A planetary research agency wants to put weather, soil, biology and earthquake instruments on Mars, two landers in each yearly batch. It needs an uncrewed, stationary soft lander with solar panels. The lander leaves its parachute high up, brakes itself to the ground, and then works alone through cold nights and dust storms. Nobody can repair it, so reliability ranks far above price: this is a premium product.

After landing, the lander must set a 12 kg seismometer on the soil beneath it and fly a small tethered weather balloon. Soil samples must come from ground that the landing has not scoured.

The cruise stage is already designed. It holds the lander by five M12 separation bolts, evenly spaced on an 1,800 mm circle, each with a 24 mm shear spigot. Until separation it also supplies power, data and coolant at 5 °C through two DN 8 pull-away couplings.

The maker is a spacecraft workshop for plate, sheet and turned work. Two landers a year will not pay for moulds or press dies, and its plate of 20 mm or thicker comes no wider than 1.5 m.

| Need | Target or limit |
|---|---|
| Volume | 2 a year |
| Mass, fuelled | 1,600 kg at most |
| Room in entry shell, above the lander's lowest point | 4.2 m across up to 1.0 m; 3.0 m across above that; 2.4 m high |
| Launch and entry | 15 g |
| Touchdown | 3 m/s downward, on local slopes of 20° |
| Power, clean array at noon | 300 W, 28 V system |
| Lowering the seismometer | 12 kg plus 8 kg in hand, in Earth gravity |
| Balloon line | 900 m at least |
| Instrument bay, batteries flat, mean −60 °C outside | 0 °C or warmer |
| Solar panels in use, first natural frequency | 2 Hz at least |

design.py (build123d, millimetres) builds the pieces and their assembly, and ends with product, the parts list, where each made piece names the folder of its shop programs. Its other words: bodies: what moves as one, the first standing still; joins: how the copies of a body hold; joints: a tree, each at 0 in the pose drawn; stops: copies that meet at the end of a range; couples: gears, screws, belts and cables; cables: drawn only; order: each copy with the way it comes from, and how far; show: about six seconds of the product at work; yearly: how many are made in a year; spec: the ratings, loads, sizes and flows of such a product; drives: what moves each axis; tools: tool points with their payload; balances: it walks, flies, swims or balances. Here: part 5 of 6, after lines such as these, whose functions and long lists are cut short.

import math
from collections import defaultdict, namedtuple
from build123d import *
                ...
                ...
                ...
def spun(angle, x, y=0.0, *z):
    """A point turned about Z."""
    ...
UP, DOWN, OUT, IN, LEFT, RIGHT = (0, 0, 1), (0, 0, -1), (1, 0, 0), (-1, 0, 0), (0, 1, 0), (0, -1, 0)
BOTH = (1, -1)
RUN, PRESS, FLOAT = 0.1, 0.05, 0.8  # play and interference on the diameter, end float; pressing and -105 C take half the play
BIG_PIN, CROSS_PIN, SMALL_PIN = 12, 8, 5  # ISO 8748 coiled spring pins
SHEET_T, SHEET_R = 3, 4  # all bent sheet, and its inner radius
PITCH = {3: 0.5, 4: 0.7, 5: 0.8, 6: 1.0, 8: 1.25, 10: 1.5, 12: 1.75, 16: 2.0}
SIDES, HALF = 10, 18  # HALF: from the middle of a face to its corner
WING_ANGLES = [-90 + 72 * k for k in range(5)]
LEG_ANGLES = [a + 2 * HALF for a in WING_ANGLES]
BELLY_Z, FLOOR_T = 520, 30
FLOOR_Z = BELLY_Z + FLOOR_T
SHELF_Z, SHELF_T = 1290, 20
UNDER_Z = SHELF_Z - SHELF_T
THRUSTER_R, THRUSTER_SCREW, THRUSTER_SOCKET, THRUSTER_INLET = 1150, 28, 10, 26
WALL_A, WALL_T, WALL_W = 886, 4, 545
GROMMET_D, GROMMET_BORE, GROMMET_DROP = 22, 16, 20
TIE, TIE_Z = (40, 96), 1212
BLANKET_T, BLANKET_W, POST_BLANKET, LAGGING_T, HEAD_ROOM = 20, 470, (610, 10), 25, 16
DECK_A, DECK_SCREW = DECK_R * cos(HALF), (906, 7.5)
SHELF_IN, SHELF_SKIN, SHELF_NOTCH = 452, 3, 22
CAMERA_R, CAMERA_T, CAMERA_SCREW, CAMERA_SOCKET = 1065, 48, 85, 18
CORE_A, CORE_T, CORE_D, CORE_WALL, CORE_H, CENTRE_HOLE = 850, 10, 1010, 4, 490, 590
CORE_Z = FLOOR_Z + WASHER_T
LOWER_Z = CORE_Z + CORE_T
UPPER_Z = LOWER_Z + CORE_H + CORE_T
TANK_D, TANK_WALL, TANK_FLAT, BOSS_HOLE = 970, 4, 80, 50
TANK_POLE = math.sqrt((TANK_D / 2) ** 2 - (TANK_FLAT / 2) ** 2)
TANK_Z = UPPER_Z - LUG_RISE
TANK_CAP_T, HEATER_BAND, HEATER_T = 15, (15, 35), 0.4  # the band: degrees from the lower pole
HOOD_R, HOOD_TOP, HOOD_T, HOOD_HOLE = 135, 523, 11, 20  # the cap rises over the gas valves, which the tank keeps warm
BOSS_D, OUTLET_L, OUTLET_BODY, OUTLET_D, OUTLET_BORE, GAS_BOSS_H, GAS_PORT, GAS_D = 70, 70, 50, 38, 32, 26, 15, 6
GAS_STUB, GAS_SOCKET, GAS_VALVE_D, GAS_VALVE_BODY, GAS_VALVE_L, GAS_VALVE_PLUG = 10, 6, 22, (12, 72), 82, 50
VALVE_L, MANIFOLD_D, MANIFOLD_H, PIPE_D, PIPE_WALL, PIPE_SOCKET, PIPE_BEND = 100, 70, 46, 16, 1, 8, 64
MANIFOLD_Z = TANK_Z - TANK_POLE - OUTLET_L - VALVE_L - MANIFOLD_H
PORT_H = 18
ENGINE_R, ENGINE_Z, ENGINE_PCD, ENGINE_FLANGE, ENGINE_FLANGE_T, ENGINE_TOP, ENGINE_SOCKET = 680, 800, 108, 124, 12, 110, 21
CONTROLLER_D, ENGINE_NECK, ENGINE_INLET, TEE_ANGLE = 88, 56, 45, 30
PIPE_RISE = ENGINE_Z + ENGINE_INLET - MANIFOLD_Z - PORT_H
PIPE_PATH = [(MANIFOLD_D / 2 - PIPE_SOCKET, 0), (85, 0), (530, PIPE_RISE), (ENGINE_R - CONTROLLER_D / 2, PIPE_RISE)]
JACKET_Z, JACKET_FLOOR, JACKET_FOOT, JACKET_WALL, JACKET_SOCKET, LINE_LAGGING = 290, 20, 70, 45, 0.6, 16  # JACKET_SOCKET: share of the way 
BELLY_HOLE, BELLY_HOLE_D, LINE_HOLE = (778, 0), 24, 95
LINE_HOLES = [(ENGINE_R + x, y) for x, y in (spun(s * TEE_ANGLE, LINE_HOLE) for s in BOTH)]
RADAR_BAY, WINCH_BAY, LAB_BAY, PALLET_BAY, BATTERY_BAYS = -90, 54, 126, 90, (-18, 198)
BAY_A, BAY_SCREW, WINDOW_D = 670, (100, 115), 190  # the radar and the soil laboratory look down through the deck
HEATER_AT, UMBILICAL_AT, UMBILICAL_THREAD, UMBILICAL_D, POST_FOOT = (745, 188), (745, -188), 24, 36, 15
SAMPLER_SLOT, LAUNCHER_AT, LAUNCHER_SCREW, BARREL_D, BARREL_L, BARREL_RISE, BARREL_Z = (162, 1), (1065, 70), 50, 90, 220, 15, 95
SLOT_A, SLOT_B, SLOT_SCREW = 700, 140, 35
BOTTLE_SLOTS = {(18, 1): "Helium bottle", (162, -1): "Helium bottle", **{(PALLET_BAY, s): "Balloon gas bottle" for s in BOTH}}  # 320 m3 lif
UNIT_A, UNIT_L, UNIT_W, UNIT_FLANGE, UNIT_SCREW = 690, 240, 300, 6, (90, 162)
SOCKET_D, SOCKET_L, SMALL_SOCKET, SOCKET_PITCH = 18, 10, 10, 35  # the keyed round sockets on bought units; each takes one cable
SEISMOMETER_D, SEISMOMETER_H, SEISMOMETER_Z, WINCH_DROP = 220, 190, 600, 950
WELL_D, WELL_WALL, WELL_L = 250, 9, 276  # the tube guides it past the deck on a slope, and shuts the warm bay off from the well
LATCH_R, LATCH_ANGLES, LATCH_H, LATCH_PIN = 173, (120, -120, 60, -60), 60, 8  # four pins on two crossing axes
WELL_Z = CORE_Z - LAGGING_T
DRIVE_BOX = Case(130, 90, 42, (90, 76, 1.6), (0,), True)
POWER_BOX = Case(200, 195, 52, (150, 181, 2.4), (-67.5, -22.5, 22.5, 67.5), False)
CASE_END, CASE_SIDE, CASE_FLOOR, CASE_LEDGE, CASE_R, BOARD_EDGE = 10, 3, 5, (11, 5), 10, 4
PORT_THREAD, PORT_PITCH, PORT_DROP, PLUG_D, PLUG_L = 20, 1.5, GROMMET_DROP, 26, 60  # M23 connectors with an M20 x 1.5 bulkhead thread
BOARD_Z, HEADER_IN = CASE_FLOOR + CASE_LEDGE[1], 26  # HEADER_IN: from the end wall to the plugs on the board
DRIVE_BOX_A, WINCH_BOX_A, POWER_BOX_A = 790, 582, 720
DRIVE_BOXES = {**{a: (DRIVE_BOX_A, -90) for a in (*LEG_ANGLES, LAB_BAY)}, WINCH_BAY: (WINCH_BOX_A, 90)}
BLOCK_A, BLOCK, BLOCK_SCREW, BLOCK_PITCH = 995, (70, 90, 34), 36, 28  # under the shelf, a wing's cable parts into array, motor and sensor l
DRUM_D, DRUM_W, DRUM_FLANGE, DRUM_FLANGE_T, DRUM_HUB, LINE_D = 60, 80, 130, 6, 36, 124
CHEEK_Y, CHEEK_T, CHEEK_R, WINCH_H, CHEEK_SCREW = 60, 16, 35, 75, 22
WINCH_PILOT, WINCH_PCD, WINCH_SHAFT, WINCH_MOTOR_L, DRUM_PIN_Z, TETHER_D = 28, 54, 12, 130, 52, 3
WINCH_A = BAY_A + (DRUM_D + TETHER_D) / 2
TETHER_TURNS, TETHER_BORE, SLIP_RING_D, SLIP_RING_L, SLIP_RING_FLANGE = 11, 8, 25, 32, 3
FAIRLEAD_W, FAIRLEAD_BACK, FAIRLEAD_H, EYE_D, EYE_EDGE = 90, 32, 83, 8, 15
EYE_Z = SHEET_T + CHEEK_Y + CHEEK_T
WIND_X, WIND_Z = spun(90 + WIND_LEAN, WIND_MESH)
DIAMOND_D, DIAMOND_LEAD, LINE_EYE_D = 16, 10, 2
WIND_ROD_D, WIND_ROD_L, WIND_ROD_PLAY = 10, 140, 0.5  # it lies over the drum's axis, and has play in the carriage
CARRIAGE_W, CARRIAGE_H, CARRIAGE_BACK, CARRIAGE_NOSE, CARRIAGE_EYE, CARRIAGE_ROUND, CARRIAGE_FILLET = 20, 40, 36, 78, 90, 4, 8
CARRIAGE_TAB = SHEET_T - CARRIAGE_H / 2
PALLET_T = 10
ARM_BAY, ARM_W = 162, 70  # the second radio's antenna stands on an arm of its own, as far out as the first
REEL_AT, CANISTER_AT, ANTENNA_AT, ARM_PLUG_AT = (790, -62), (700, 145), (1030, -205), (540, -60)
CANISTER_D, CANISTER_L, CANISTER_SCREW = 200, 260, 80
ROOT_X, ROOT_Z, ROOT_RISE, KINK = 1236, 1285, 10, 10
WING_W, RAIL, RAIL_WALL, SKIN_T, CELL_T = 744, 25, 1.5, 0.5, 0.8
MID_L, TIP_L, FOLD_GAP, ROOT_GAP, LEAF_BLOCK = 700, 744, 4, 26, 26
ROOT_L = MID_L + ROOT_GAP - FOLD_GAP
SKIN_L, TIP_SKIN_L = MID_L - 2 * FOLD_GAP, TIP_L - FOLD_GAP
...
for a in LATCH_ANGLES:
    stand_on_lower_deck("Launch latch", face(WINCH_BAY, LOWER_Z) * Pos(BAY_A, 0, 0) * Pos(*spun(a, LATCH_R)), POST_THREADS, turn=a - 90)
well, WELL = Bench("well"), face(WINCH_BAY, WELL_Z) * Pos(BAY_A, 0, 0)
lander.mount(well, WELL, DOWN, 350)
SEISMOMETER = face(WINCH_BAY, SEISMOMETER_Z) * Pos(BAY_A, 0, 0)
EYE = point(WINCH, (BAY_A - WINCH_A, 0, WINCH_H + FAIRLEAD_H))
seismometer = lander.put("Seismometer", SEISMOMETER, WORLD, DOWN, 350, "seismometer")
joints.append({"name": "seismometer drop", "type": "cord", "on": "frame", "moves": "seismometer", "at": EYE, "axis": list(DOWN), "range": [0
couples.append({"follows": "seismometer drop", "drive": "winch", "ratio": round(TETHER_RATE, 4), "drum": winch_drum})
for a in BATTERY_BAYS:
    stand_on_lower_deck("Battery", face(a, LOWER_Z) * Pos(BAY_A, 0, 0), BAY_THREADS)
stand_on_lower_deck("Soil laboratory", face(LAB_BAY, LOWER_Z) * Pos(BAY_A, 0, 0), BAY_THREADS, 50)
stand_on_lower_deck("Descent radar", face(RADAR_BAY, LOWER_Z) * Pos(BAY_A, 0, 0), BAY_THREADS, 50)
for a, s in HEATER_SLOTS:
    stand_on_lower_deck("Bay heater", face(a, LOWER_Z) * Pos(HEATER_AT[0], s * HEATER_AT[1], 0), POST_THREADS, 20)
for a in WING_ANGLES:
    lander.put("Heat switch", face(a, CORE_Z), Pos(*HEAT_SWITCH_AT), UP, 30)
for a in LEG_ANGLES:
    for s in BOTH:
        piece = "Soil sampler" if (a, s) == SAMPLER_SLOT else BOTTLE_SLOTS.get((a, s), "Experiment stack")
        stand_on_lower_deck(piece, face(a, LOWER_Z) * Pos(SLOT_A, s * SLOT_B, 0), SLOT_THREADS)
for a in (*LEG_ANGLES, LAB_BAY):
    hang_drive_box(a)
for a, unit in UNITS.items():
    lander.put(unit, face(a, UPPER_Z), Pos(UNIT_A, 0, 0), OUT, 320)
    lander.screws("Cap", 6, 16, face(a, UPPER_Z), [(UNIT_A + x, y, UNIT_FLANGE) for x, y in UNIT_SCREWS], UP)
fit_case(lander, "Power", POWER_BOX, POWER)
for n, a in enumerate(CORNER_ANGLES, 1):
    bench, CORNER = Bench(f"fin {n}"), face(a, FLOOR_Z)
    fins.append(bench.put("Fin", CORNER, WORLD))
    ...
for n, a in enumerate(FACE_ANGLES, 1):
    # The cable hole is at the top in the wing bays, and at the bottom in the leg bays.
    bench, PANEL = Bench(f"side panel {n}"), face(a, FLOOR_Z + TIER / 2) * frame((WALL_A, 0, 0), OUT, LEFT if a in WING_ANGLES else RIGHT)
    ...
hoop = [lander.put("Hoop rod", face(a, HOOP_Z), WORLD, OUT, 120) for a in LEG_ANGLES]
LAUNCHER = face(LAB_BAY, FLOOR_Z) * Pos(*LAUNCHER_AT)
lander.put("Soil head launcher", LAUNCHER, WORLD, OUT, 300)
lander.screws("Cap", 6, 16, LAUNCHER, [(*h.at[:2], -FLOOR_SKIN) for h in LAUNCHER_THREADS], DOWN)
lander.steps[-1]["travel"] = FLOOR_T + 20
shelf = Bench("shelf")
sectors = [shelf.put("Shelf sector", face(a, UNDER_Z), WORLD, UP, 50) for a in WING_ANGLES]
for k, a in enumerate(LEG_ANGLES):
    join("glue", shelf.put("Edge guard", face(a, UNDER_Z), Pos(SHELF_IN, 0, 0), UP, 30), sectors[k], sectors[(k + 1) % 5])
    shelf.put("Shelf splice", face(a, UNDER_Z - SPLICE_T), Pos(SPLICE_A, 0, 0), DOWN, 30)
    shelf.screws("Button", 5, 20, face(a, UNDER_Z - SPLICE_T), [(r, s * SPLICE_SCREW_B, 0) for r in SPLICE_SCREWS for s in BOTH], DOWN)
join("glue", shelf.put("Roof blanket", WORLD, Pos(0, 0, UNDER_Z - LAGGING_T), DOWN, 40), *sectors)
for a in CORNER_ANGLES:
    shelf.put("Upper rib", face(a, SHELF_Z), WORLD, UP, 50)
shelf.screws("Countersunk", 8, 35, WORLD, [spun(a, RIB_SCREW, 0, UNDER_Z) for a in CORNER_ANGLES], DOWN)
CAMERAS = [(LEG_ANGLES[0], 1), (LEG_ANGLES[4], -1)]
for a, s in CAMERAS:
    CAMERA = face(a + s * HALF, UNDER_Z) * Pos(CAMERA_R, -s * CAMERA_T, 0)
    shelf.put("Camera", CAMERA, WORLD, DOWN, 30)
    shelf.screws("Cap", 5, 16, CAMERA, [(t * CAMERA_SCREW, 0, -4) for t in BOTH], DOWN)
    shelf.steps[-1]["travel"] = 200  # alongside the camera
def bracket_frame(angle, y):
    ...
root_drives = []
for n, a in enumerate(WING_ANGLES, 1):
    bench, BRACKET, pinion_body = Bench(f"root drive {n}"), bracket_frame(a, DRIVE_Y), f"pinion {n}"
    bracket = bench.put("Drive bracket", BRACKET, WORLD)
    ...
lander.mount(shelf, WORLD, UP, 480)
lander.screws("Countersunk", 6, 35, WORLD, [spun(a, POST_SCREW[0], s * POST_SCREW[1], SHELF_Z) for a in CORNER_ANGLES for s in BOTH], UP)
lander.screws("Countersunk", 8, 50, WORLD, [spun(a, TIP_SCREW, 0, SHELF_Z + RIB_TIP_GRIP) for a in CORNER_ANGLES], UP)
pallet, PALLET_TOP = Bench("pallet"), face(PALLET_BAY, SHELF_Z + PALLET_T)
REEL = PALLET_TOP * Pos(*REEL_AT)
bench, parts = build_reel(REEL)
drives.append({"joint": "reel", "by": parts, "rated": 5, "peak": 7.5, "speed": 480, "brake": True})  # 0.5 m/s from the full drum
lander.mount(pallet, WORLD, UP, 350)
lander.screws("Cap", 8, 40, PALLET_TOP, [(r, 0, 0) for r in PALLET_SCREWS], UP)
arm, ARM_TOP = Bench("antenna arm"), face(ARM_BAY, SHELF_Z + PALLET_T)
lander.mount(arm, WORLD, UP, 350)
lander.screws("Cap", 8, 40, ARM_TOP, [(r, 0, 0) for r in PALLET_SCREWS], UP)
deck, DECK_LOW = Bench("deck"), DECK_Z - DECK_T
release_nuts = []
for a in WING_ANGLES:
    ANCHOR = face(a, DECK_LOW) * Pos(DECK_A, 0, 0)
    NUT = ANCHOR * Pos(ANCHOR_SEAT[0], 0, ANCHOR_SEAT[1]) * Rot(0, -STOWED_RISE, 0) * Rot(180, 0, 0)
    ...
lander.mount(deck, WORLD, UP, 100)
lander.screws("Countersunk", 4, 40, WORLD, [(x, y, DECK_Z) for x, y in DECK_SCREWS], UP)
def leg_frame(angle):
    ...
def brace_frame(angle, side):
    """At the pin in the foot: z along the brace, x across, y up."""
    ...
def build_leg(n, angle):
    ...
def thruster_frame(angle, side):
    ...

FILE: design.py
def fit_shield(n, angle):
    bench, BAY = Bench(f"shield {n}"), face(angle, BELLY_Z)
    SHIELD = BAY * frame((SHIELD_X, 0, 0), (-cos(SHIELD_FLARE), 0, -sin(SHIELD_FLARE)), (sin(SHIELD_FLARE), 0, -cos(SHIELD_FLARE)))
    bench.put("Shield", SHIELD, WORLD)
    for s in BOTH:
        bench.put("Stay", BAY, frame((STAY_X, s * STAY_Y, 0), (-sin(STAY_SLOPE), 0, -cos(STAY_SLOPE)), (cos(STAY_SLOPE), 0, -sin(STAY_SLOPE))), IN, 100)
        bench.put("Rivet", SHIELD, frame((RIVET_X, s * STAY_Y, 0), DOWN), DOWN, 20)
    lander.mount(bench, BAY, DOWN, 60)
    lander.screws("Button", 6, 16, BAY, [*[(SHIELD_SCREW_X, y, -SHEET_T) for y in SHIELD_SCREWS], *[(STAY_SCREW_X, s * STAY_Y, -SHEET_T) for s in BOTH]], DOWN)
    lander.steps[-1]["travel"] = SHIELD_L


for n, a in enumerate(LEG_ANGLES, 1):
    for s, piece in zip(BOTH, ("Roll thruster pod", "Pitch thruster")):
        lander.put(piece, thruster_frame(a, s), WORLD, DOWN, 30)
        lander.screws("Cap", 6, 40, thruster_frame(a, s), [(0, t * THRUSTER_SCREW, FLOOR_T) for t in BOTH], UP)
        lander.by_way_of(thruster_frame(a, s), (0, 0, 45), (200, 0, 0))
    fit_shield(n, a)
for n, a in enumerate(LEG_ANGLES, 1):
    build_leg(n, a)


# ---------------------------------------------------------------- wings
def panel_frames(angle):
    """Each panel's frame lies in its middle plane, at its inner hinge."""
    root = face(angle) * Pos(ROOT_X, 0, ROOT_Z) * Rot(0, -ROOT_RISE, 0)
    middle = root * Pos(ROOT_L, 0, -FOLD_OFFSET) * Rot(0, KINK, 0) * Pos(0, 0, FOLD_OFFSET)
    return root, middle, middle * Pos(MID_L, 0, FOLD_OFFSET) * Rot(0, -KINK, 0) * Pos(0, 0, -FOLD_OFFSET)


def build_panel(body, base, gap, ends, turned_over=False):
    """A bonded panel. ends(side) gives each hinge leaf as (piece, place); the tip panel has them at one end only.
    The middle panel lies turned over in the folded stack, so its skins and its cup go in the other way round."""
    bench, tip = Bench(body + " panel", body), len(ends(1)) == 1
    length, kind = (TIP_SKIN_L, "Tip") if tip else (SKIN_L, "Wing")
    SKIN = base * (Pos(gap + length, 0, 0) * Rot(0, 0, 180) if turned_over else Pos(gap, 0, 0))
    under = bench.put(f"{kind} skin", SKIN, Pos(0, 0, -RAIL / 2) * Rot(180, 0, 0))  # its broken edge outward
    filling, leaves = [], {}
    for x in [gap + RAIL / 2] + [gap + length - RAIL / 2] * (not tip):
        filling.append(bench.put("Cross rail", base, Pos(x, -CROSS_L / 2, 0) * Rot(0, 0, 90), UP, 60))
    for s in BOTH:
        spar = Bench(f"{body} spar {'left' if s > 0 else 'right'}", body)
        filling.append(spar.put("Tip side rail" if tip else "Side rail", base, Pos(gap + LEAF_BLOCK, s * RAIL_Y, 0) * Rot(90 - 90 * s, 0, 0)))
        for k, (piece, place) in enumerate(ends(s)):
            LEAF = base * Pos(0, s * RAIL_Y, 0) * place
            leaf = spar.put(piece, LEAF, WORLD, IN, PLUG_LENGTH + 15)
            join("glue", leaf, filling[-1])
            leaves[k, s] = (leaf, LEAF, None)
            if piece == "Bush leaf":
                join("press", spar.put("Fold bush", LEAF, frame((0, -LEAF_GAP / 2, 0), RIGHT), LEFT, 30), leaf)
            elif piece == "Pin leaf":
                leaves[k, s] = (leaf, LEAF, spar.screws("Cap", 5, 8, LEAF, [STOP_AT], IN)[0])
            elif s > 0:
                for t in BOTH:
                    join("press", spar.put("Root bush", LEAF, frame((0, t * RAIL / 2, 0), (0, -t, 0)), (0, t, 0), 30), leaf)
        bench.mount(spar, base, (0, s, 0), 60)
    if tip:
        filling.append(bench.put("Tip rail", base, Pos(TIP_L - RAIL / 2, WING_W / 2, 0) * Rot(0, 0, -90), UP, 60))
    filling.append(bench.put(f"{kind} honeycomb", SKIN, Pos(0, 0, -RAIL / 2), UP, 60))
    top = bench.put(f"{kind} skin", SKIN, Pos(0, 0, RAIL / 2), UP, 40)
    cup = bench.put("Hold-down cup", SKIN * Pos(CUP_X, 0, 0) * Rot(180 * turned_over, 0, 0), WORLD, UP, 50)
    join("glue", under, *filling, cup)
    join("glue", top, *filling, cup, bench.put(f"{kind} cells", SKIN, Pos(0, 0, RAIL / 2 + SKIN_T), UP, 60))
    return bench, leaves, cup


def build_wing(n, angle, nut, motor, pinion, idle):
    ROOT, MIDDLE, TIP = panel_frames(angle)
    names = [f"wing {n} {part}" for part in ("root", "middle", "tip")]
    leaf = lambda pinned: "Pin leaf" if pinned else "Bush leaf"
    root, root_leaves, root_cup = build_panel(names[0], ROOT, ROOT_GAP, lambda s: [("Root leaf", WORLD), (leaf(s < 0), Pos(ROOT_L, 0, -FOLD_OFFSET) * Rot(0, 0, 180))])
    middle, middle_leaves, _ = build_panel(names[1], MIDDLE, FOLD_GAP, lambda s: [(leaf(s > 0), Pos(0, 0, -FOLD_OFFSET)), (leaf(s > 0), Pos(MID_L, 0, FOLD_OFFSET) * Rot(0, 180, 0))], True)
    tip, tip_leaves, tip_cup = build_panel(names[2], TIP, FOLD_GAP, lambda s: [(leaf(s < 0), Pos(0, 0, FOLD_OFFSET) * Rot(180, 0, 0))])
    wing, CATCHER, bolt_body = Bench(f"wing {n}"), TIP * Pos(FOLD_GAP + CUP_X, 0, -FOLD_OFFSET), f"wing {n} bolt"
    catcher, bolt = copy("Bolt catcher", CATCHER, names[2]), copy("Hold-down bolt", CATCHER * Pos(0, 0, -CATCHER_FLOOR - BOLT_STROKE), bolt_body)
    tip.step([catcher, bolt], CATCHER, DOWN, 40)
    join("glue", catcher, tip_cup)

    def keep_nipple(bench, sheave, SHEAVE, hole, z, body=None):
        bench.cross_pin(KEEPER_D, KEEPER_L, SHEAVE, (*hole.at[:2], z), DOWN, [sheave], body)

    def pin(piece, body, leaf, LEAF, stop):
        PIN = frame((0, RAIL / 2 + FLOAT, 0), RIGHT, OUT)
        name = wing.put(piece, LEAF, PIN, LEFT, 50, body)
        wing.cross_pin(SMALL_PIN, 28, LEAF, (0, -(RAIL - KNUCKLE_W) / 2, -0.5), DOWN, [leaf, name], body)
        if piece == "Fold sheave":
            keep_nipple(wing, name, LEAF * PIN, FOLD_SHEAVE_HOLES[-1], FOLD_GROOVE_Z, body)

    wing.mount(root, ROOT, OUT, 0)
    wing.mount(middle, MIDDLE, OUT, 60)
    pin("Fold sheave", names[1], *middle_leaves[0, 1])
    pin("Fold sheave", names[0], *root_leaves[1, -1])
    wing.mount(tip, TIP, OUT, 60)
    pin("Fold pin", names[1], *middle_leaves[1, 1])
    pin("Fold sheave", names[2], *tip_leaves[0, -1])

    BRACKET = bracket_frame(angle, DRIVE_Y)
    sector = lander.put("Sector gear", face(angle), Pos(ROOT_X, 0, ROOT_Z) * Rot(0, -ROOT_RISE, 0) * frame((0, SECTOR_Y + SECTOR_W, 0), RIGHT, OUT), UP, 100, names[0])
    lander.mount(wing, ROOT, OUT, 120)
    axle = lander.put("Live axle", ROOT, frame((0, -WING_W / 2, 0), LEFT, OUT), RIGHT, 110, names[0])
    lander.cross_pin(CROSS_PIN, 35, ROOT, (0, -RAIL_Y, 0), UP, [root_leaves[0, -1][0], axle], names[0])
    lander.cross_pin(CROSS_PIN, 45, ROOT, (0, SECTOR_Y + SECTOR_W / 2, 0), (cos(SECTOR_PIN), 0, sin(SECTOR_PIN)), [sector, axle], names[0])
    dog = lander.put("Guide screw", BRACKET, frame((0, -DOG_R, DOG_SINK), DOWN), DOWN, GUIDE_L + 10)
    SHEAVE = face(angle) * frame((ROOT_X, WING_W / 2 + ROOT_FLANGE + FLOAT, ROOT_Z), RIGHT, OUT)
    sheave = lander.put("Root sheave", SHEAVE, WORLD, DOWN, 80)
    lander.cross_pin(CROSS_PIN, 35, face(angle), (ROOT_X, IDLE_Y + BRACKET_W / 2, ROOT_Z), UP, [idle, sheave])
    keep_nipple(lander, sheave, SHEAVE, ROOT_SHEAVE_HOLES[-1], ROOT_GROOVE_Z)
    rotor = copy("Angle sensor rotor", ROOT * frame((0, AXLE_JOURNAL - WING_W / 2, 0), LEFT, OUT), names[0])
    lander.step([copy("Angle sensor", BRACKET), rotor], BRACKET, DOWN, 30)
    join("glue", rotor, axle)  # retaining compound
    lander.screws("Cap", 3, 10, BRACKET, [(x, y, -3) for x, y in SENSOR_SCREWS], DOWN)

    axis = heading(ROOT, RIGHT)
    hinges = [f"wing {n} {hinge}" for hinge in ("root", "inner fold", "outer fold")]
    for name, on, moves, at, ends in zip(hinges, ["frame", *names], names, (point(ROOT), point(MIDDLE, (0, 0, -FOLD_OFFSET)), point(TIP, (0, 0, FOLD_OFFSET))), (1, -FOLD_RATIO, FOLD_RATIO)):
        joints.append({"name": name, "type": "hinge", "on": on, "moves": moves, "at": at, "axis": axis, "range": sorted([ROOT_OPEN * ends, ROOT_SHUT * ends])})
    joints.append({"name": bolt_body, "type": "slide", "on": names[2], "moves": bolt_body, "at": point(CATCHER), "axis": heading(CATCHER, UP), "range": [0, BOLT_STROKE], "after": {hinges[0]: ROOT_SHUT}})
    stops.extend([{"joint": hinges[0], "at": ROOT_OPEN, "between": [sector, dog]}, {"joint": hinges[0], "at": ROOT_SHUT, "between": [root_cup, nut]},
                  *[{"joint": bolt_body, "at": at, "between": [bolt, catcher]} for at in (0, BOLT_STROKE)],
                  {"joint": hinges[1], "at": KINK, "between": [middle_leaves[0, 1][2], root_leaves[1, 1][0]]},
                  {"joint": hinges[2], "at": -KINK, "between": [middle_leaves[1, 1][2], tip_leaves[0, 1][0]]}])
    couples.extend([{"follows": f"pinion {n}", "drive": hinges[0], "ratio": -SECTOR_TEETH / PINION_TEETH, "between": [pinion, sector]},
                    {"follows": hinges[1], "drive": hinges[0], "ratio": -FOLD_RATIO, "cable": True},
                    {"follows": hinges[2], "drive": hinges[1], "ratio": -1, "cable": True}])
    # The gearhead's clutch slips at 39 N m, which is 110 N m after 3:1 at 94%. Opening takes 26 N m on Mars and 68 on Earth.
    drives.append({"joint": hinges[0], "by": motor, "rated": 110, "peak": 110, "speed": 5, "brake": True})


for n, (a, nut, drive) in enumerate(zip(WING_ANGLES, release_nuts, root_drives), 1):
    build_wing(n, a, nut, *drive)


# ================================================================ harness, ropes and gas lines
# Supply rails
#   Array      36 V, 8.5 A   fifteen blankets, a wing's three in parallel; each wing has its diode on its drive board, and the
#                            power board gathers the five for the charge regulator
#   Umbilical  36 V, 10 A    from the pad or the cruise stage, through a fuse and a diode onto the array rail; it also carries the
#                            RS-485 pair and the pulses that set and reset K2 and K3. Its cable brings both poles of the separation switch
#   Main bus   28 V, 20 A    the regulator, and two batteries (60 Ah), each through a 20 A fuse and its 30 A latching relay K2 or K3
#   Flight A, B  28 V, 15 A  a fuse and a switch each, off under 23 V: a computer and a radio on each, and inertial unit, radar, engines, valves,
#                            weather station and seismometer on both; 14 A in the descent
#   Science    28 V, 7.5 A   its own fuse and switch, off under 25 V or by the computers' rest line: laboratories, sampler, experiments and cameras
#   Heaters    28 V, 5 A     its own fuse and switch, off under 25 V: tank 40 W and valve jacket 40 W, behind thermostats. The heaters of
#                            engines, thrusters and their lines hang on the engines' controllers, and work only until touchdown
#   Drive bus  28 V, 15 A    the main bus through relay K1 and a 15 A fuse, to the seven drive boards, with their RS-485 pair
#   Logic      5 V, 0.1 A    made on each drive board. Flight parts are radiation-screened
# A sol's energy: the flat array gives 2.39 kWh at best, and 1.85 with dust, latitude and the regulator's loss. Standby (one computer asleep, receiver,
# seismometer, weather station, drive boards) takes 20 W, 0.49 kWh; the valve jacket 0.35; five hours of work and radio at 150 W, 0.75; the batteries lose 0.05.
# That is 1.64 kWh. The bay's warmth needs none of it, so in a dust storm the lander sheds its loads, and starts again when the sun has charged it.
# Stop circuit: K1's coil returns through the arm plug and one pole of the separation switch. With either open every drive is cut, and the power-off
# brakes fall in; the same line bars the computers' valve and firing drivers. The switch's other pole tells both computers that the lander is free.
# Loads, on the output plug of their drive board
#   Root motor 40 W, winch and reel motors 60 W   H-bridge U3, limited to 3.2 A            motor cable
#   Brakes, 0.25 A each                           switch Q1 with its diode                 motor cable
#   Motor encoders and turn counters              inputs A and B of U2                     motor cable
#   Root potentiometers                           analogue input of U2                     sensor cable
#   Release nut, 0.7 A                            switch Q2 of its wing's board            release lead
#   Four launch latches, 0.18 A each              switch Q2 of the winch's board           latch leads
#   Balloon's lid release and hose cutter, 0.7 A  switch Q2 of the reel's board            release lead
# The seismometer takes 28 V and sends its data through the tether and the slip ring, to the weather station's recorder.
# Touchdown switches, thruster valves and the latch valve go to the controller of the nearest engine; two contacts stop all engines.
# Each gas valve is fired by the computer under it, and the soil head's launcher by the one over the sampler. Each radio has its own antenna.
# Every plug takes one cable. Where a cable starts on another, it is a branch that is spliced and moulded on the harness bench.
BEND = 5  # bend radius in diameters
PLUG_Z, NOTCH_A, RISER_A, LANE_A, RISER_B = UNDER_Z - PORT_DROP, SHELF_IN + 12, CORE_A + 8, CORE_A - 5, 190
SOCKET_A, SOCKET_Z, CHAIN_B, CHAIN_Z = UNIT_A + UNIT_L / 2 + SOCKET_L - 3, UPPER_Z + 80, UNIT_W / 2 + SOCKET_L - 1.5, UPPER_Z + 40
BOX_Z, BOX_PLUG, HUB_Z, LOW_SOCKET_Z = UPPER_Z - CORE_T - PORT_DROP, DRIVE_BOX.l / 2 + PLUG_L, UPPER_Z + PORT_DROP, LOWER_Z + LOWER_SOCKET
ANTENNA_LANE, DRIVE_LANE, BATTERY_LANE, SAMPLE_LANE, WING_LANE = (TIE_Z + 13 * k for k in range(-3, 2))
LEAD_D, OVERHEAD_Z = 2, UPPER_Z + 176
LEAD_Z = -RAIL / 2 - SKIN_T - LEAD_D / 2 - 0.1
WIRE, TUBE, FUEL_TUBE = "white plastic", "stainless steel", "titanium"


def run(base, *spots, body="frame"):
    return [(body, (base * Pos(*spot)).position) for spot in spots]


def lay(d, finish, points):
    cables.append({"d": d, "finish": finish, "through": [[body, [round(v, 2) for v in at], [round(v, 4) for v in way]] for body, at, way in points]})


def cable(d, finish, *runs):
    """A cable from corner to corner, each corner rounded."""
    corners = [corner for part in runs for corner in part]
    legs = [b[1] - a[1] for a, b in zip(corners, corners[1:])]
    ways, room = [leg.normalized() for leg in legs], [leg.length * (0.95 if k in (0, len(legs) - 1) else 0.49) for k, leg in enumerate(legs)]
    points = [(*corners[0], ways[0])]
    for k, (body, at) in enumerate(corners[1:-1]):
        back = min(BEND * d * tan(ways[k].get_angle(ways[k + 1]) / 2), room[k], room[k + 1])
        points += [(body, at - ways[k] * back, ways[k]), (body, at + ways[k + 1] * back, ways[k + 1])] if back > 0.5 else [(body, at, ways[k])]
    lay(d, finish, [*points, (*corners[-1], ways[-1])])


def lane(start, end, apothem, z):
    """Round the inside of the warm bay, past the corners between two faces."""
    step = 2 * HALF if end > start else -2 * HALF
    return run(WORLD, *[spun(a + step / 2, apothem / cos(HALF), 0, z) for a in range(start, end, step)])


def to_unit(angle, socket):
    """Up the gap between the deck and the wall, into one of an upper unit's sockets."""
    return run(face(angle), (RISER_A, socket * SOCKET_PITCH, SOCKET_Z), (SOCKET_A, socket * SOCKET_PITCH, SOCKET_Z))


def through_notch(angle, y, z):
    """Over the upper units, and up between the tank and the shelf."""
    return run(face(angle), (NOTCH_A + 100, y, OVERHEAD_Z), (NOTCH_A + 60, y, OVERHEAD_Z - 25), (NOTCH_A, y, OVERHEAD_Z - 25), (NOTCH_A, y, z))


def to_drive_box(angle, side):
    """Down that gap, into one end of a drive box."""
    at = DRIVE_BOXES[angle][0]
    return run(face(angle), (RISER_A, side * RISER_B, BOX_Z - 20), (at, side * (BOX_PLUG + 32), BOX_Z), (at, side * BOX_PLUG, BOX_Z))

def rope_loop(carrier, base, y, first, second):
    """Two strands from the nipple of one sheave to that of the other. A sheave is (body, x, z, radius, the nipple's angle).
    The 7 x 19 stainless rope breaks at 7.8 kN. With the wing locked open the lifting strand carries up to 2.4 kN, and with a fold stuck and the clutch slipping 5.5 kN; in the shop the wings open on counterweights.
    An M6 swage turnbuckle in each strand sets the fold's angle. Its disc springs have 5 mm of stroke; on the folded wing they are drawn just flat, at 600 N, and keep 500 N in the cold."""
    dx, dz = second[1] - first[1], second[2] - first[2]
    for s in BOTH:
        points = []
        tangent = math.degrees(math.atan2(dz, dx) + s * math.acos((first[3] - second[3]) / math.hypot(dx, dz)))
        for (body, x, z, r, nipple), leaves in ((first, True), (second, False)):
            wrap = (s * (nipple - tangent)) % 360 if leaves else (s * (tangent - nipple)) % 360
            steps = math.ceil(wrap / 45)
            for k in range(steps + 1):
                a = (nipple if leaves else tangent) - s * wrap * k / steps
                held = k == (0 if leaves else steps)
                points.append((body if held else carrier, point(base, (x + r * cos(a), y, z + r * sin(a))), heading(base, (s * sin(a), 0, -s * cos(a)))))
        lay(ROPE_D, "steel", points)
        start, end = (Vector(x + r * cos(tangent), y, z + r * sin(tangent)) for _, x, z, r, _ in (first, second))
        way = (end - start).normalized()
        lay(TURNBUCKLE_D, TUBE, [(carrier, point(base, (start + end) / 2 + way * side * TURNBUCKLE_L / 2), heading(base, way)) for side in (-1, 1)])


# ---------------------------------------------------------------- wings: ropes, array leads (taped down, and along the hinges' axes), motor and sensor
for n, a in enumerate(WING_ANGLES, 1):
    BAY, (ROOT, MIDDLE, TIP), (root, middle, tip) = face(a), panel_frames(a), (f"wing {n} {part}" for part in ("root", "middle", "tip"))
    near, far = TERMINAL_X - TERMINAL_D / 2, TERMINAL_X + TERMINAL_D / 2
    rope_loop(root, ROOT, ROPE_Y, ("frame", 0, 0, ROOT_SHEAVE_R, ROOT_NIPPLE - ROOT_RISE), (middle, ROOT_L, -FOLD_OFFSET, FOLD_SHEAVE_R, 90 - KINK))
    rope_loop(middle, MIDDLE, -ROPE_Y, (root, 0, -FOLD_OFFSET, FOLD_SHEAVE_R, 90 + KINK), (tip, MID_L, FOLD_OFFSET, FOLD_SHEAVE_R, KINK - 90))
    cable(LEAD_D, WIRE, run(TIP, (FOLD_GAP + near, 0, LEAD_Z), (2, 0, LEAD_Z), (2, -30, LEAD_Z), (0, -80, FOLD_OFFSET), body=tip),
          run(MIDDLE, (MID_L, -200, FOLD_OFFSET), (MID_L - 2, -250, LEAD_Z), (MID_L - 2, -280, LEAD_Z), (MID_L - 50, -280, LEAD_Z), (MID_L - 50, 0, LEAD_Z), (MID_L - FOLD_GAP - near, 0, LEAD_Z), body=middle))
    cable(LEAD_D, WIRE, run(MIDDLE, (MID_L - FOLD_GAP - far, 0, LEAD_Z), (500, 0, LEAD_Z), (300, -60, LEAD_Z), (60, -30, LEAD_Z), (0, -30, -FOLD_OFFSET), body=middle),
          run(ROOT, (ROOT_L, 150, -FOLD_OFFSET), (200, 150, LEAD_Z), (200, 0, LEAD_Z), (ROOT_GAP + far, 0, LEAD_Z), body=root))
    plug = BLOCK_A + BLOCK[0] / 2 + SOCKET_L
    to_block = lambda k: run(BAY, (plug + 60, k * BLOCK_PITCH, PLUG_Z), (plug, k * BLOCK_PITCH, PLUG_Z))
    cable(LEAD_D, WIRE, run(ROOT, (ROOT_GAP + near, 0, LEAD_Z), (12, 0, LEAD_Z), (12, 30, LEAD_Z), (0, 70, 0), body=root),
          run(BAY, (ROOT_X, 210, ROOT_Z), (ROOT_X - 25, 210, PLUG_Z), (plug + 60, 210, PLUG_Z)), to_block(1))
    cable(5, WIRE, run(BAY, (ROOT_X, DRIVE_Y + MOTOR_WALL + MOTOR_L + SOCKET_L, ROOT_Z - MESH), (ROOT_X, 0, ROOT_Z - MESH)), to_block(0))
    back = DRIVE_Y + BRACKET_W + SENSOR_L + SOCKET_L
    cable(3, WIRE, run(BAY, (ROOT_X, back, ROOT_Z), (ROOT_X, back + 30, ROOT_Z), (ROOT_X - 35, back + 60, PLUG_Z + 5)), to_block(-1))
    beside, lift = a + 2 * HALF, 3.5 * (a == LAB_BAY)  # there the soil hose shares its grommet
    cable(8, WIRE, to_drive_box(beside, -1)[::-1], run(face(beside), (RISER_A, -RISER_B, WING_LANE)), lane(beside, a, LANE_A, WING_LANE),
          run(BAY, (LANE_A - 15, 150, WING_LANE), (LANE_A - 15, 0, PLUG_Z + lift), *[(WALL_A + 15, 0, PLUG_Z + lift), (WALL_A + 45, 0, PLUG_Z)] * bool(lift), (BLOCK_A - BLOCK[0] / 2 - SOCKET_L, 0, PLUG_Z)))
    cable(3, WIRE, run(face(beside), (RISER_A, -RISER_B, SOCKET_Z), (LANE_A - 15, -RISER_B + 10, SOCKET_Z + 30), (LANE_A - 15, -RISER_B + 10, OVERHEAD_Z), (NOTCH_A + 100, -8, OVERHEAD_Z),
                       (SHELF_IN + 5, -8, OVERHEAD_Z), (SHELF_IN + 5, -8, DECK_LOW - 8)),
          run(BAY, (DECK_A - 60, 90, DECK_LOW - 8)), run(places["Release nut"][n - 1], (-35, -90, NUT_SOCKET), *[spun(NUT_PLUG, NUT_D / 2 + SOCKET_L + out, 0, NUT_SOCKET) for out in (25, 0)]))

for kind, case in (("Drive", DRIVE_BOX), ("Power", POWER_BOX)):
    for box in places[kind + " box"]:
        for s in BOTH:
            for y in case.ports:
                wall, high = case.l / 2 - CASE_END, case.h - PORT_DROP
                cable(1.6, WIRE, run(box, (s * wall, y, high), (s * (wall - 9), y, high), (s * (wall - 9), y, case.h - 3), (s * (wall - HEADER_IN), y, case.h - 3), (s * (wall - HEADER_IN), y, BOARD_Z + case.board[2])))

# ---------------------------------------------------------------- from the power box
HUB = face(LAB_BAY)


def from_hub(side, port, reach=40):
    """Out of one of the power box's plugs, as far as the first corner."""
    return run(HUB, *[(POWER_BOX_A + POWER_BOX.ports[port], side * (POWER_BOX.l / 2 + PLUG_L + y), HUB_Z) for y in (0, reach)])


for side, bays in ((1, (162, 234, 306)), (-1, (90, WINCH_BAY, 18))):
    for a in bays:
        bay = (a + 90) % 360 - 90
        end = -1 if bay == WINCH_BAY else 1
        drop = [*run(face(a), (LANE_A, end * RISER_B - side * 50, DRIVE_LANE), (RISER_A, end * RISER_B, DRIVE_LANE)), *to_drive_box(bay, end)]
        trunk = [*from_hub(side, 3), *run(HUB, (LANE_A, side * 225, DRIVE_LANE)), *lane(LAB_BAY, a, LANE_A, DRIVE_LANE)]
        cable(8, WIRE, trunk, drop) if a == bays[-1] else cable(6, WIRE, drop)
    battery = BATTERY_BAYS[side > 0]
    cable(8, WIRE, from_hub(side, 2), run(HUB, (POWER_BOX_A + 10, side * 200, BATTERY_LANE), (LANE_A, side * 200, BATTERY_LANE)), lane(LAB_BAY, battery, LANE_A, BATTERY_LANE),
          run(face(battery), (RISER_A, 0, BATTERY_LANE), (RISER_A, 0, LOW_SOCKET_Z), (BAY_A + 130 + SOCKET_L, 0, LOW_SOCKET_Z)))
    cable(8, WIRE, from_hub(side, 0, 25), lane(LAB_BAY, LAB_BAY + side * 2 * HALF, UNIT_A, CHAIN_Z), run(face(LAB_BAY + side * 2 * HALF), (UNIT_A, -side * CHAIN_B, CHAIN_Z)))
cable(6, WIRE, from_hub(1, 3, 8)[1:], run(HUB, (RISER_A, RISER_B, HUB_Z + 15)), to_drive_box(LAB_BAY, 1))
chain = [LAB_BAY + 2 * HALF * k for k in range(1, SIDES)]
for a, b in zip(chain, chain[1:]):
    cable(8, WIRE, run(face(a), (UNIT_A, CHAIN_B, CHAIN_Z)), lane(a, b, UNIT_A, CHAIN_Z), run(face(b), (UNIT_A, -CHAIN_B, CHAIN_Z)))
cable(6, WIRE, to_unit(162, -2)[::-1], run(face(162), (LANE_A, -SLOT_B, SOCKET_Z - 25)), lane(162, LAB_BAY, LANE_A, SOCKET_Z - 25), run(HUB, (RISER_A, 0, SOCKET_Z - 25), (RISER_A, 0, LOW_SOCKET_Z), (BAY_A + 130 + SOCKET_L, 0, LOW_SOCKET_Z)))
cable(8, WIRE, from_hub(-1, 1, 50), run(HUB, (RISER_A, -215, HUB_Z + 25), (RISER_A, -215, LOWER_Z + 90), (*UMBILICAL_AT, LOWER_Z + 90), (*UMBILICAL_AT, LOWER_Z + 15)))

# ---------------------------------------------------------------- heaters of the tank and the valves
def along_pipe(angle, *shares):
    """Tied beside a feed pipe's slope, at shares of the way up it."""
    (low, _), (high, _) = PIPE_PATH[1:3]
    return run(face(angle, MANIFOLD_Z + PORT_H), *[(low + (high - low) * share, -PIPE_D / 2 - 4, PIPE_RISE * share) for share in shares])


BAY, band = face(SAMPLER_SLOT[0]), sum(HEATER_BAND) / 2
cable(5, WIRE, from_hub(1, 1, 50), lane(LAB_BAY, SAMPLER_SLOT[0], LANE_A, CHAIN_Z), run(BAY, (RISER_A, -55, CHAIN_Z), (RISER_A, -55, 975), (ENGINE_R - 80, -55, 975)),
      along_pipe(SAMPLER_SLOT[0], 1.02, 0.35), run(JACKET, *[jacket_socket(SOCKET_L + out) for out in (45, 0)]))
cable(LEAD_D, WIRE, along_pipe(SAMPLER_SLOT[0], 0.45), run(BAY, ((TANK_D / 2 + 2) * sin(band), -12, TANK_Z - (TANK_D / 2 + 2) * cos(band))))

# ---------------------------------------------------------------- winch bay
BAY, motor_z, over_well = face(WINCH_BAY), UPPER_Z - CORE_T - WINCH_H, WELL_Z + WELL_L + BLANKET_T + 20
motor = (WINCH_A - 17 - SOCKET_L, CHEEK_Y + CHEEK_T + WINCH_MOTOR_L - 13, motor_z)
cable(6, WIRE, run(BAY, (WINCH_BOX_A, BOX_PLUG, BOX_Z), (WINCH_BOX_A, BOX_PLUG + 30, BOX_Z), (motor[0] - 40, *motor[1:]), motor))
latch = lambda a, z: (BAY_A + LATCH_R * cos(a), LATCH_R * sin(a), z)
top = SEISMOMETER_Z + LATCH_H + 15 + SOCKET_L
cable(3, WIRE, run(BAY, (WINCH_BOX_A, BOX_PLUG + 5, BOX_Z), latch(120, BOX_Z - 30), latch(120, top)))
cable(3, WIRE, run(BAY, latch(120, over_well + 20), latch(60, over_well), latch(60, top)))
cable(3, WIRE, run(BAY, latch(120, over_well), latch(-120, over_well), latch(-120, top)))
cable(3, WIRE, run(BAY, latch(-120, over_well - 30), latch(-60, over_well - 30), latch(-60, top)))
ring = -EYE_Z - SLIP_RING_L
cable(3, WIRE, run(BAY, (WINCH_A, ring, motor_z), (WINCH_A, ring - 30, motor_z), (RISER_A, -3 * SOCKET_PITCH, motor_z)), to_unit(WINCH_BAY, -3))
lay(TETHER_D, "#c9a24a plastic", [("frame", point(WINCH, (BAY_A - WINCH_A, 0, WINCH_H)), DOWN), ("frame", EYE, DOWN),
                                  ("seismometer", point(SEISMOMETER, (0, 0, SEISMOMETER_H)), DOWN)])

# ---------------------------------------------------------------- up through the shelf's notch to the pallet
BAY, top = face(PALLET_BAY), SHELF_Z + PALLET_T
motor = (REEL_AT[0] - 17 - SOCKET_L, REEL_AT[1] - CHEEK_Y - CHEEK_T - WINCH_MOTOR_L + 13, top + WINCH_H)
cable(6, WIRE, to_drive_box(LAB_BAY, -1)[::-1], run(HUB, (RISER_A, -RISER_B, SOCKET_Z), (POWER_BOX_A, -150, OVERHEAD_Z)), through_notch(PALLET_BAY, 4, top + 40),
      run(BAY, (620, 4, top + 40), (620, *motor[1:]), motor))
lid = (CANISTER_AT[1] - 50, top + CANISTER_D / 2 - 15)
cable(3, WIRE, run(BAY, (520, 4, top + 40), (520, *lid), (CANISTER_AT[0] - CANISTER_L / 2 - SOCKET_L, *lid)))
cable(3, WIRE, from_hub(-1, 0, 5)[1:], run(HUB, (POWER_BOX_A - 80, -165, OVERHEAD_Z)), through_notch(PALLET_BAY, -4, top + 25),
      run(BAY, (ARM_PLUG_AT[0] - 45, ARM_PLUG_AT[1], top + 25), (ARM_PLUG_AT[0] - 20, ARM_PLUG_AT[1], top + 25)))
cable(4, WIRE, to_unit(-54, 2)[::-1], run(face(-54), (LANE_A, 130, ANTENNA_LANE)), lane(-54, PALLET_BAY, LANE_A, ANTENNA_LANE),
      run(BAY, (LANE_A, -100, ANTENNA_LANE), (LANE_A - 20, -40, OVERHEAD_Z)), through_notch(PALLET_BAY, -12, top + 12),
      run(BAY, (NOTCH_A + 20, -120, top + 12), (520, ANTENNA_AT[1], top + 12), (ANTENNA_AT[0] - 30, ANTENNA_AT[1], top + 12)))
cable(4, WIRE, to_unit(234, -2)[::-1], run(face(234), (LANE_A, -130, ANTENNA_LANE)), lane(234, ARM_BAY, LANE_A, ANTENNA_LANE),
      run(face(ARM_BAY), (LANE_A, 110, ANTENNA_LANE), (LANE_A - 20, 80, ANTENNA_LANE), (LANE_A - 20, 45, OVERHEAD_Z)),
      through_notch(ARM_BAY, 12, top + 12), run(face(ARM_BAY), (520, 20, top + 12), (800, 20, top + 12), (900, 0, top + 12), (ANTENNA_AT[0] - 30, 0, top + 12)))
eye = Vector(WIND_X + CARRIAGE_EYE, WIND_Z + CARRIAGE_TAB - SHEET_T / 2)
leaves = spun(math.degrees(math.atan2(eye.Y, eye.X) - math.acos(LINE_D / 2 / eye.length)), LINE_D / 2)
lid = (CANISTER_AT[0] + CANISTER_L / 2, CANISTER_AT[1], top + 15 + 0.8 * CANISTER_D)
cable(0.8, "#c9a24a plastic", run(REEL, (leaves[0], 0, WINCH_H + leaves[1]), *[(eye.X, 0, WINCH_H + eye.Y + z) for z in (0, 20)], body="traverse"),
      run(BAY, (lid[0] + 50, *lid[1:]), lid))

# ---------------------------------------------------------------- helium: to the tank's gas side, and to the balloon
for (a, s), piece in BOTTLE_SLOTS.items():
    BAY, outlet = face(a), LOWER_Z + BOTTLE_H - 25
    rise = run(BAY, (SLOT_A + 20 + SOCKET_L, s * SLOT_B, outlet), (RISER_A, s * SLOT_B, outlet), (RISER_A, s * SLOT_B, OVERHEAD_Z))
    if a == PALLET_BAY:
        inlet = top + CANISTER_D / 2 + 15
        if s > 0:
            cable(GAS_D, TUBE, rise, through_notch(PALLET_BAY, 12, inlet), run(BAY, (NOTCH_A + 30, CANISTER_AT[1], inlet), (CANISTER_AT[0] - CANISTER_L / 2, CANISTER_AT[1], inlet)))
        else:  # teed into the first bottle's union
            cable(GAS_D, TUBE, rise[:1], run(BAY, (SLOT_A + 110, -SLOT_B, outlet), (SLOT_A + 110, SLOT_B - 60, outlet), (SLOT_A + 30, SLOT_B - 60, outlet), (SLOT_A + 30, SLOT_B - UNION_D / 2, outlet)))
        cable(3, WIRE, run(BAY, (SLOT_A, s * SLOT_B, LOWER_Z + BOTTLE_H), (SLOT_A, s * SLOT_B, outlet + 42), (RISER_A, s * 3 * SOCKET_PITCH, outlet + 22)), to_unit(a, 3 * s))
    else:
        inlet, over, stub = TANK_Z + TANK_POLE + GAS_PORT, TANK_D / 2 + TANK_CAP_T + 9, BOSS_D / 2 - GAS_SOCKET
        over_cap = lambda y: through_notch(a, y, top + 5) + run(BAY, *[(over * sin(p), y, TANK_Z + over * cos(p)) for p in (50, 38, 26)], (HOOD_R + 40, y, inlet))
        cable(GAS_D, FUEL_TUBE, rise[:2], run(BAY, (RISER_A, s * SLOT_B, SOCKET_Z + 45), (RISER_A, 0, SOCKET_Z + 45), (RISER_A, 0, OVERHEAD_Z)), over_cap(0), run(BAY, (stub + GAS_VALVE_L, 0, inlet)))
        cable(3, WIRE, to_unit(a, 1)[::-1], run(BAY, (LANE_A - 20, SOCKET_PITCH, SOCKET_Z + 35), (LANE_A - 20, SOCKET_PITCH, OVERHEAD_Z)), over_cap(6.5),
              run(BAY, (HOOD_R - 10, 6.5, inlet), *[(stub + GAS_VALVE_PLUG + x, GAS_VALVE_D / 2 + SOCKET_L + y, inlet) for x, y in ((28, 22), (0, 22), (0, 0))]))

# ---------------------------------------------------------------- soil and air: from the launcher to the sampler, to the biology laboratory, and on to the gas analyser
union = (SLOT_B + SOCKET_PITCH, LOWER_Z + STACK_H - 50)
off_barrel = lambda at: run(LAUNCHER * BARREL.location, *[(0, at[1] + SOCKET_L + out, at[2]) for out in (0, 60)])

cable(GAS_D, TUBE, off_barrel(BARREL_UNION), run(HUB, (WALL_A + 45, 0, 900), (WALL_A + 45, 0, PLUG_Z - 4.5), (LANE_A, 0, PLUG_Z - 4.5), (LANE_A, 70, SAMPLE_LANE)), lane(LAB_BAY, 162, LANE_A, SAMPLE_LANE),
      run(face(162), (LANE_A, SLOT_B - 70, SAMPLE_LANE), (RISER_A, SLOT_B, SAMPLE_LANE), (RISER_A, SLOT_B, union[1]), (SLOT_A + 80 + SOCKET_L, SLOT_B, union[1])))
cable(3, WIRE, off_barrel(BARREL_PLUG), run(HUB, (WALL_A + 35, 12, 900), (WALL_A + 35, 6, PLUG_Z - 1), (RISER_A, 6, PLUG_Z - 1), (RISER_A, 30, ANTENNA_LANE), (LANE_A, 70, ANTENNA_LANE)),
      lane(LAB_BAY, 162, LANE_A, ANTENNA_LANE), run(face(162), (LANE_A, -2 * SOCKET_PITCH, ANTENNA_LANE), (RISER_A, -SOCKET_PITCH, ANTENNA_LANE)), to_unit(162, -1))
cable(GAS_D, TUBE, run(face(162), (SLOT_A + 80 + SOCKET_L, *union), (RISER_A, *union), (RISER_A, union[0], SAMPLE_LANE)), lane(162, 198, LANE_A, SAMPLE_LANE),
      run(face(198), (RISER_A, -2 * SOCKET_PITCH, SAMPLE_LANE)), to_unit(198, -2))
cable(GAS_D, TUBE, to_unit(198, 2)[::-1], run(face(198), (RISER_A, 2 * SOCKET_PITCH, SAMPLE_LANE)), lane(198, 342, LANE_A, SAMPLE_LANE), run(face(342), (RISER_A, -2 * SOCKET_PITCH, SAMPLE_LANE)), to_unit(342, -2))

# ---------------------------------------------------------------- lower bays: radar, experiments, engines, thrusters, legs and cameras
cable(6, WIRE, run(face(RADAR_BAY), (BAY_A + 130 + SOCKET_L, 0, LOW_SOCKET_Z), (RISER_A, 0, LOW_SOCKET_Z)), to_unit(RADAR_BAY, 0))
CONTROLLER_Z, WIRE_Z, BELLY_LANE, LINE_Z = ENGINE_Z + ENGINE_TOP + SOCKET_L, FLOOR_Z + GROMMET_DROP, BELLY_Z - THRUSTER_SOCKET, BELLY_Z - 20
to_controller = lambda base, x, y: run(base, *[(ENGINE_R + x * ENGINE_SOCKET, y * ENGINE_SOCKET, CONTROLLER_Z + z) for z in (30 - 8 * x, 0)])
through_belly = lambda base, y, z: run(base, (BELLY_HOLE[0], y, BELLY_LANE), (BELLY_HOLE[0], y, CONTROLLER_Z + z))
for a in LEG_ANGLES:
    BAY, brace, switch = face(a), BRACE_D / 2 + 3, CYLINDER_TOP + CAP_T + SOCKET_L
    cable(6, WIRE, run(BAY, (ENGINE_R, 0, CONTROLLER_Z), (ENGINE_R, 0, 980), (RISER_A, 0, 980)), to_unit(a, 0))
    cable(3, "black plastic", run(leg_frame(a), (0, 0, switch), (0, 0, switch + 16), (-40, BRACE_Y - 30, CYLINDER_TOP + 10)),
          run(brace_frame(a, 1), (-75, brace, BRACE_L + 25), (-55, brace, BRACE_L - 25), (0, brace, BRACE_L), (0, brace, BRACE_START + 15)),  # its loop lets the brace stroke
          run(BAY, (BRACE_X - 15, BRACE_Y - 35, FLOOR_Z + 50), (BRACE_X - FOOT_TAIL, BRACE_Y - 60, FLOOR_Z + 10), (WALL_A + 45, 0, WIRE_Z), (BELLY_HOLE[0] + 25, 0, WIRE_Z),
              (BELLY_HOLE[0] + 25, ENGINE_SOCKET, CONTROLLER_Z + 38)), to_controller(BAY, -1, 1))
    for s, hole in zip(BOTH, LINE_HOLES):
        pod = lambda out, z: run(face(a + s * HALF), (THRUSTER_R - 100, 0, z), (THRUSTER_R - 38 - out, 0, z))
        tee, under = spun(s * TEE_ANGLE, ENGINE_NECK / 2 + SOCKET_L), (*hole, CORE_Z - 2)
        cable(GAS_D, FUEL_TUBE, run(BAY, (ENGINE_R + tee[0], tee[1], ENGINE_Z + ENGINE_INLET), (*hole, ENGINE_Z + ENGINE_INLET), under))
        cable(LINE_LAGGING, "#c9a24a plastic", run(BAY, under, (*hole, LINE_Z)), pod(0, BELLY_Z - THRUSTER_INLET))  # the same line, in its heated lagging
        cable(3, WIRE, pod(SOCKET_L, BELLY_LANE)[::-1], through_belly(BAY, s * 6, 22), to_controller(BAY, 1, s))
        if (a, s) not in BOTTLE_SLOTS:
            cable(4, WIRE, run(BAY, (SLOT_A + 80 + SOCKET_L, s * SLOT_B, LOW_SOCKET_Z), (RISER_A, s * SLOT_B, LOW_SOCKET_Z), (RISER_A, s * 3 * SOCKET_PITCH, LOW_SOCKET_Z + 150)), to_unit(a, 3 * s))
BAY, coil = face(LEG_ANGLES[2]), MANIFOLD_Z + MANIFOLD_H + VALVE_L / 2
cable(3, WIRE, run(BAY, (VALVE_COIL, 0, coil), (VALVE_COIL + 30, 0, coil)), along_pipe(LEG_ANGLES[2], 0.2, 1.02), run(BAY, (ENGINE_R - 80, -ENGINE_SOCKET, CONTROLLER_Z + 38)), to_controller(BAY, -1, -1))
for a, s in CAMERAS:
    cable(4, WIRE, run(face(a + s * HALF), *[(CAMERA_R - x, CAMERA_SOCKET - s * CAMERA_T, UNDER_Z - 120) for x in (75 + SOCKET_L, 120)]),
          run(face(a), (WALL_A + 14, s * 200, WIRE_Z), (WALL_A + 40, s * 4, WIRE_Z), (RISER_A, s * 4, WIRE_Z), (RISER_A, s * SOCKET_PITCH, 700)), to_unit(a, s))

# ================================================================ the pieces, and the product
AL, AL_HARD, AL_SHEET, TITANIUM, STAINLESS, GEAR_STEEL, BRONZE = ("aluminium 6061-T6", "aluminium 7075-T6", "aluminium 5052-H32", "titanium grade 2", "stainless steel 304",
                                                                  "alloy steel 42CrMo4", "phosphor bronze")
WHITE, VIOLET, DARK, DUST, SLATE, GREY, BLACK = "#e4ddd4 paint", "#462a72 paint", "#454140 paint", "#6d574b paint", "#524d4b paint", "#7b7472 paint", "#2a2826 paint"
MADE = {  # name: material, finish
    "Floor sector": (AL, DUST), "Rim bar": (AL, WHITE), "Shelf sector": (AL, SLATE), "Shelf splice": (AL, "aluminium"), "Fin": (AL, WHITE), "Fin cover": (AL, WHITE),
    "Corner post": (AL, WHITE), "Side panel": (AL, WHITE), "Blanket": ("foam", "#c9a24a plastic"), "Hoop rod": (STAINLESS, DARK), "Upper rib": (AL, WHITE),
    "Post blanket": ("foam", "#c9a24a plastic"), "Floor blanket": ("foam", "#c9a24a plastic"), "Roof blanket": ("foam", "#c9a24a plastic"),
    "Well tube": ("phenolic laminate", "#6d574b plastic"), "Well lid": ("foam", "#c9a24a plastic"), "Hold-down cup": (AL_HARD, VIOLET), "Hold-down block": (AL, WHITE),
    "Deck top": (AL, DUST), "Deck underskin": (AL, WHITE), "Deck rim": (AL, WHITE),
    "Lower deck": (AL, "aluminium"), "Upper deck": (AL, "aluminium"), "Core cylinder": (AL_SHEET, "aluminium"), "Web": (AL_SHEET, "aluminium"),
    "Core pad": ("phenolic laminate", "#6d574b plastic"), "Engine mount": (AL, "aluminium"), "Mount lid": (AL, "aluminium"), "Coolant pipe": (AL_SHEET, "aluminium"),
    "Tank shell": (TITANIUM, WHITE), "Tank lug": (TITANIUM, WHITE), "Tank vane": (TITANIUM, "titanium"), "Outlet boss": (TITANIUM, WHITE), "Gas boss": (TITANIUM, WHITE),
    "Manifold": (TITANIUM, "titanium"), "Feed pipe": (TITANIUM, "titanium"),
    "Side rail": (AL, VIOLET), "Cross rail": (AL, VIOLET), "Tip side rail": (AL, VIOLET), "Tip rail": (AL, VIOLET), "Wing skin": (AL, VIOLET), "Tip skin": (AL, VIOLET),
    "Pin leaf": (AL_HARD, VIOLET), "Bush leaf": (AL_HARD, VIOLET), "Root leaf": (AL_HARD, VIOLET), "Fold bush": (BRONZE, "bronze"), "Root bush": (BRONZE, "bronze"),
    "Fold sheave": (GEAR_STEEL, "blackened steel"), "Fold pin": (GEAR_STEEL, "blackened steel"), "Root sheave": (GEAR_STEEL, "blackened steel"),
    "Live axle": (GEAR_STEEL, "blackened steel"), "Sector gear": (GEAR_STEEL, "blackened steel"), "Pinion": (GEAR_STEEL, "blackened steel"),
    "Drive bracket": (AL_HARD, SLATE), "Idle bracket": (AL_HARD, SLATE),
    "Junction": (AL_HARD, DARK), "Crossbar": (AL_HARD, DARK), "Strut": (GEAR_STEEL, "blackened steel"), "Left strut end": (AL_HARD, DARK), "Right strut end": (AL_HARD, DARK),
    "Brace": (AL_HARD, DARK), "Brace rod": (AL_HARD, "aluminium"), "Brace nut": (AL_HARD, "aluminium"), "Brace foot": (AL_HARD, DARK),
    "Cylinder": (GEAR_STEEL, "blackened steel"), "Cylinder cap": (AL_HARD, DARK), "Piston": (GEAR_STEEL, "blackened steel"),
    "Ram": (AL, "aluminium"), "Ankle": (AL_HARD, DARK), "Ball stud": (GEAR_STEEL, "blackened steel"), "Ball seat": (AL, BLACK), "Retainer": (AL, BLACK),
    "Footpad": (AL_SHEET, BLACK), "Shield": (AL_SHEET, GREY), "Stay": (AL_SHEET, GREY),
    "Drum": (AL, "aluminium"), "Cheek": (AL, "aluminium"), "Fairlead": (AL_SHEET, "aluminium"), "Pallet": (AL, SLATE), "Antenna arm": (AL, SLATE),
    "Left reel cheek": (AL, "aluminium"), "Right reel cheek": (AL, "aluminium"), "Traverse pinion": (GEAR_STEEL, "blackened steel"), "Traverse gear": (AL, "aluminium"),
    "Traverse carriage": (AL, "aluminium"),
    "Drive box": (AL, "aluminium"), "Power box": (AL, "aluminium"),
    "Drive board": ("FR4", "green plastic"), "Power board": ("FR4", "green plastic")}


def bought(name, grams, finish, material="aluminium 6061-T6", holes=(), male=()):
    female = [{"male": False, "d": h.d, "pitch": PITCH[h.d], "from": list(h.at), "to": list(Vector(h.at) + Vector(h.way) * h.depth)} for h in holes]
    male = [{"male": True, "d": d, "pitch": pitch, "from": [0, 0, z0], "to": [0, 0, z1]} for d, pitch, z0, z1 in male]
    return {"bought": name, "grams": grams, "finish": finish, "material": material, **({"threads": female + male} if female or male else {})}


ROOT_MOTOR = "DC motor 28 V 40 W with 308:1 planetary gearhead, output slip clutch 39 N m, power-off brake and encoder"
WINCH_MOTOR = "DC motor 28 V 60 W with 300:1 planetary gearhead, stall torque 22 N m, power-off brake and turn counter"
REEL_MOTOR = "DC motor 28 V 60 W with 100:1 planetary gearhead, stall torque 7.5 N m, power-off brake and turn counter"
DIAMOND_SCREW = f"self-reversing lead screw {DIAMOND_D} x {DIAMOND_LEAD}, stroke {DRUM_W}, hardened, ends machined, with its flanged follower nut"
SLIP_RING = "flanged capsule slip ring, 6 rings, 2 A"
CATCHER = "M8 separation bolt, A4-80, with a hexagon socket, in its spring bolt catcher"
HYDRAZINE_ENGINE = "throttled hydrazine engine 2.5 kN, flanged at its valve, with heated valve and controller 28 V 25 W"
SWIVEL = "spherical plain bearing ISO 12240-1 series K, 16 x 32 x 21, PTFE-lined"
ROD_END = "male rod end M12, bore 12, 40 kN, PTFE-lined, with a ball 20 wide that tilts 17 degrees"
SENSOR = "hollow-shaft potentiometer 10 kohm"
GOLD, FLAT_BLACK = "#c9a24a paint", "black paint"
BOUGHT = {
    "Root gearmotor": bought(ROOT_MOTOR, 3300, "blackened steel", "steel C45", ROOT_MOTOR_THREADS), "Root motor shaft": bought(ROOT_MOTOR, 100, "steel", "steel C45"),
    "Winch gearmotor": bought(WINCH_MOTOR, 900, "blackened steel", "steel C45"), "Winch motor shaft": bought(WINCH_MOTOR, 40, "steel", "steel C45"),
    "Reel gearmotor": bought(REEL_MOTOR, 850, "blackened steel", "steel C45"), "Reel motor shaft": bought(REEL_MOTOR, 40, "steel", "steel C45"),
    "Slip ring": bought(SLIP_RING, 55, FLAT_BLACK), "Slip ring rotor": bought(SLIP_RING, 15, "steel", STAINLESS),
    "Tether": bought("aramid-braided cable 3 mm, 6 cores", 30, "#c9a24a plastic", "PA6"), "Eyelet": bought("ceramic guide eyelet 5 x 8", 1, "white plastic", "glass"),
    "Diamond screw": bought(DIAMOND_SCREW, 200, "stainless steel", "stainless steel 420"), "Traverse nut": bought(DIAMOND_SCREW, 140, "bronze", BRONZE),
    "Traverse rod": bought(f"hardened and ground shaft {WIND_ROD_D} h6 x {WIND_ROD_L}, chamfered", 85, "stainless steel", "stainless steel 420"),
    "Traverse eyelet": bought(f"ceramic guide eyelet {LINE_EYE_D} x {EYE_D}", 1, "white plastic", "glass"),
    "Traverse bearing inner ring": {"bought": "BEARING 6900"}, "Traverse bearing outer ring": {"bought": "BEARING 6900"},
    "Angle sensor": bought(SENSOR, 40, FLAT_BLACK), "Angle sensor rotor": bought(SENSOR, 5, "steel", STAINLESS),
    "Bearing inner ring": {"bought": "BEARING 6804"}, "Bearing outer ring": {"bought": "BEARING 6804"}, "Rivet": {"bought": f"RIVET {RIVET_D}x{2 * SHEET_T}"},
    "Shoulder screw": bought("shoulder screw ISO 7379 16 x 50, M12, class 12.9", 130, "blackened steel", GEAR_STEEL, male=[(12, PITCH[12], -SHOULDER_L, -SHOULDER_L - SHOULDER_THREAD)]),
    "Nut M12": {"bought": "ISO4032 M12", "finish": "stainless steel"}, "Washer M12": {"bought": "ISO7089 M12", "finish": "stainless steel"},
    "Strut bearing ring": bought(SWIVEL, 35, "steel", "stainless steel 420"), "Strut bearing ball": bought(SWIVEL, 50, "steel", "stainless steel 420"),
    "Bearing spacer": bought("support ring DIN 988 16 x 22 x 2", 3, "steel", "spring steel"),
    "Rod end": bought(ROD_END, 75, "blackened steel", GEAR_STEEL, male=[(12, PITCH[12], ROD_END_THREAD - ROD_END_L, -ROD_END_L)]), "Rod end ball": bought(ROD_END, 30, "steel", "stainless steel 420"),
    "Long crush ring": bought("aluminium honeycomb crush ring 34 x 18.5 x 66, 18 kN, pre-crushed", 22, "aluminium"),
    "Short crush ring": bought("aluminium honeycomb crush ring 34 x 18.5 x 30, 18 kN, pre-crushed", 10, "aluminium"),
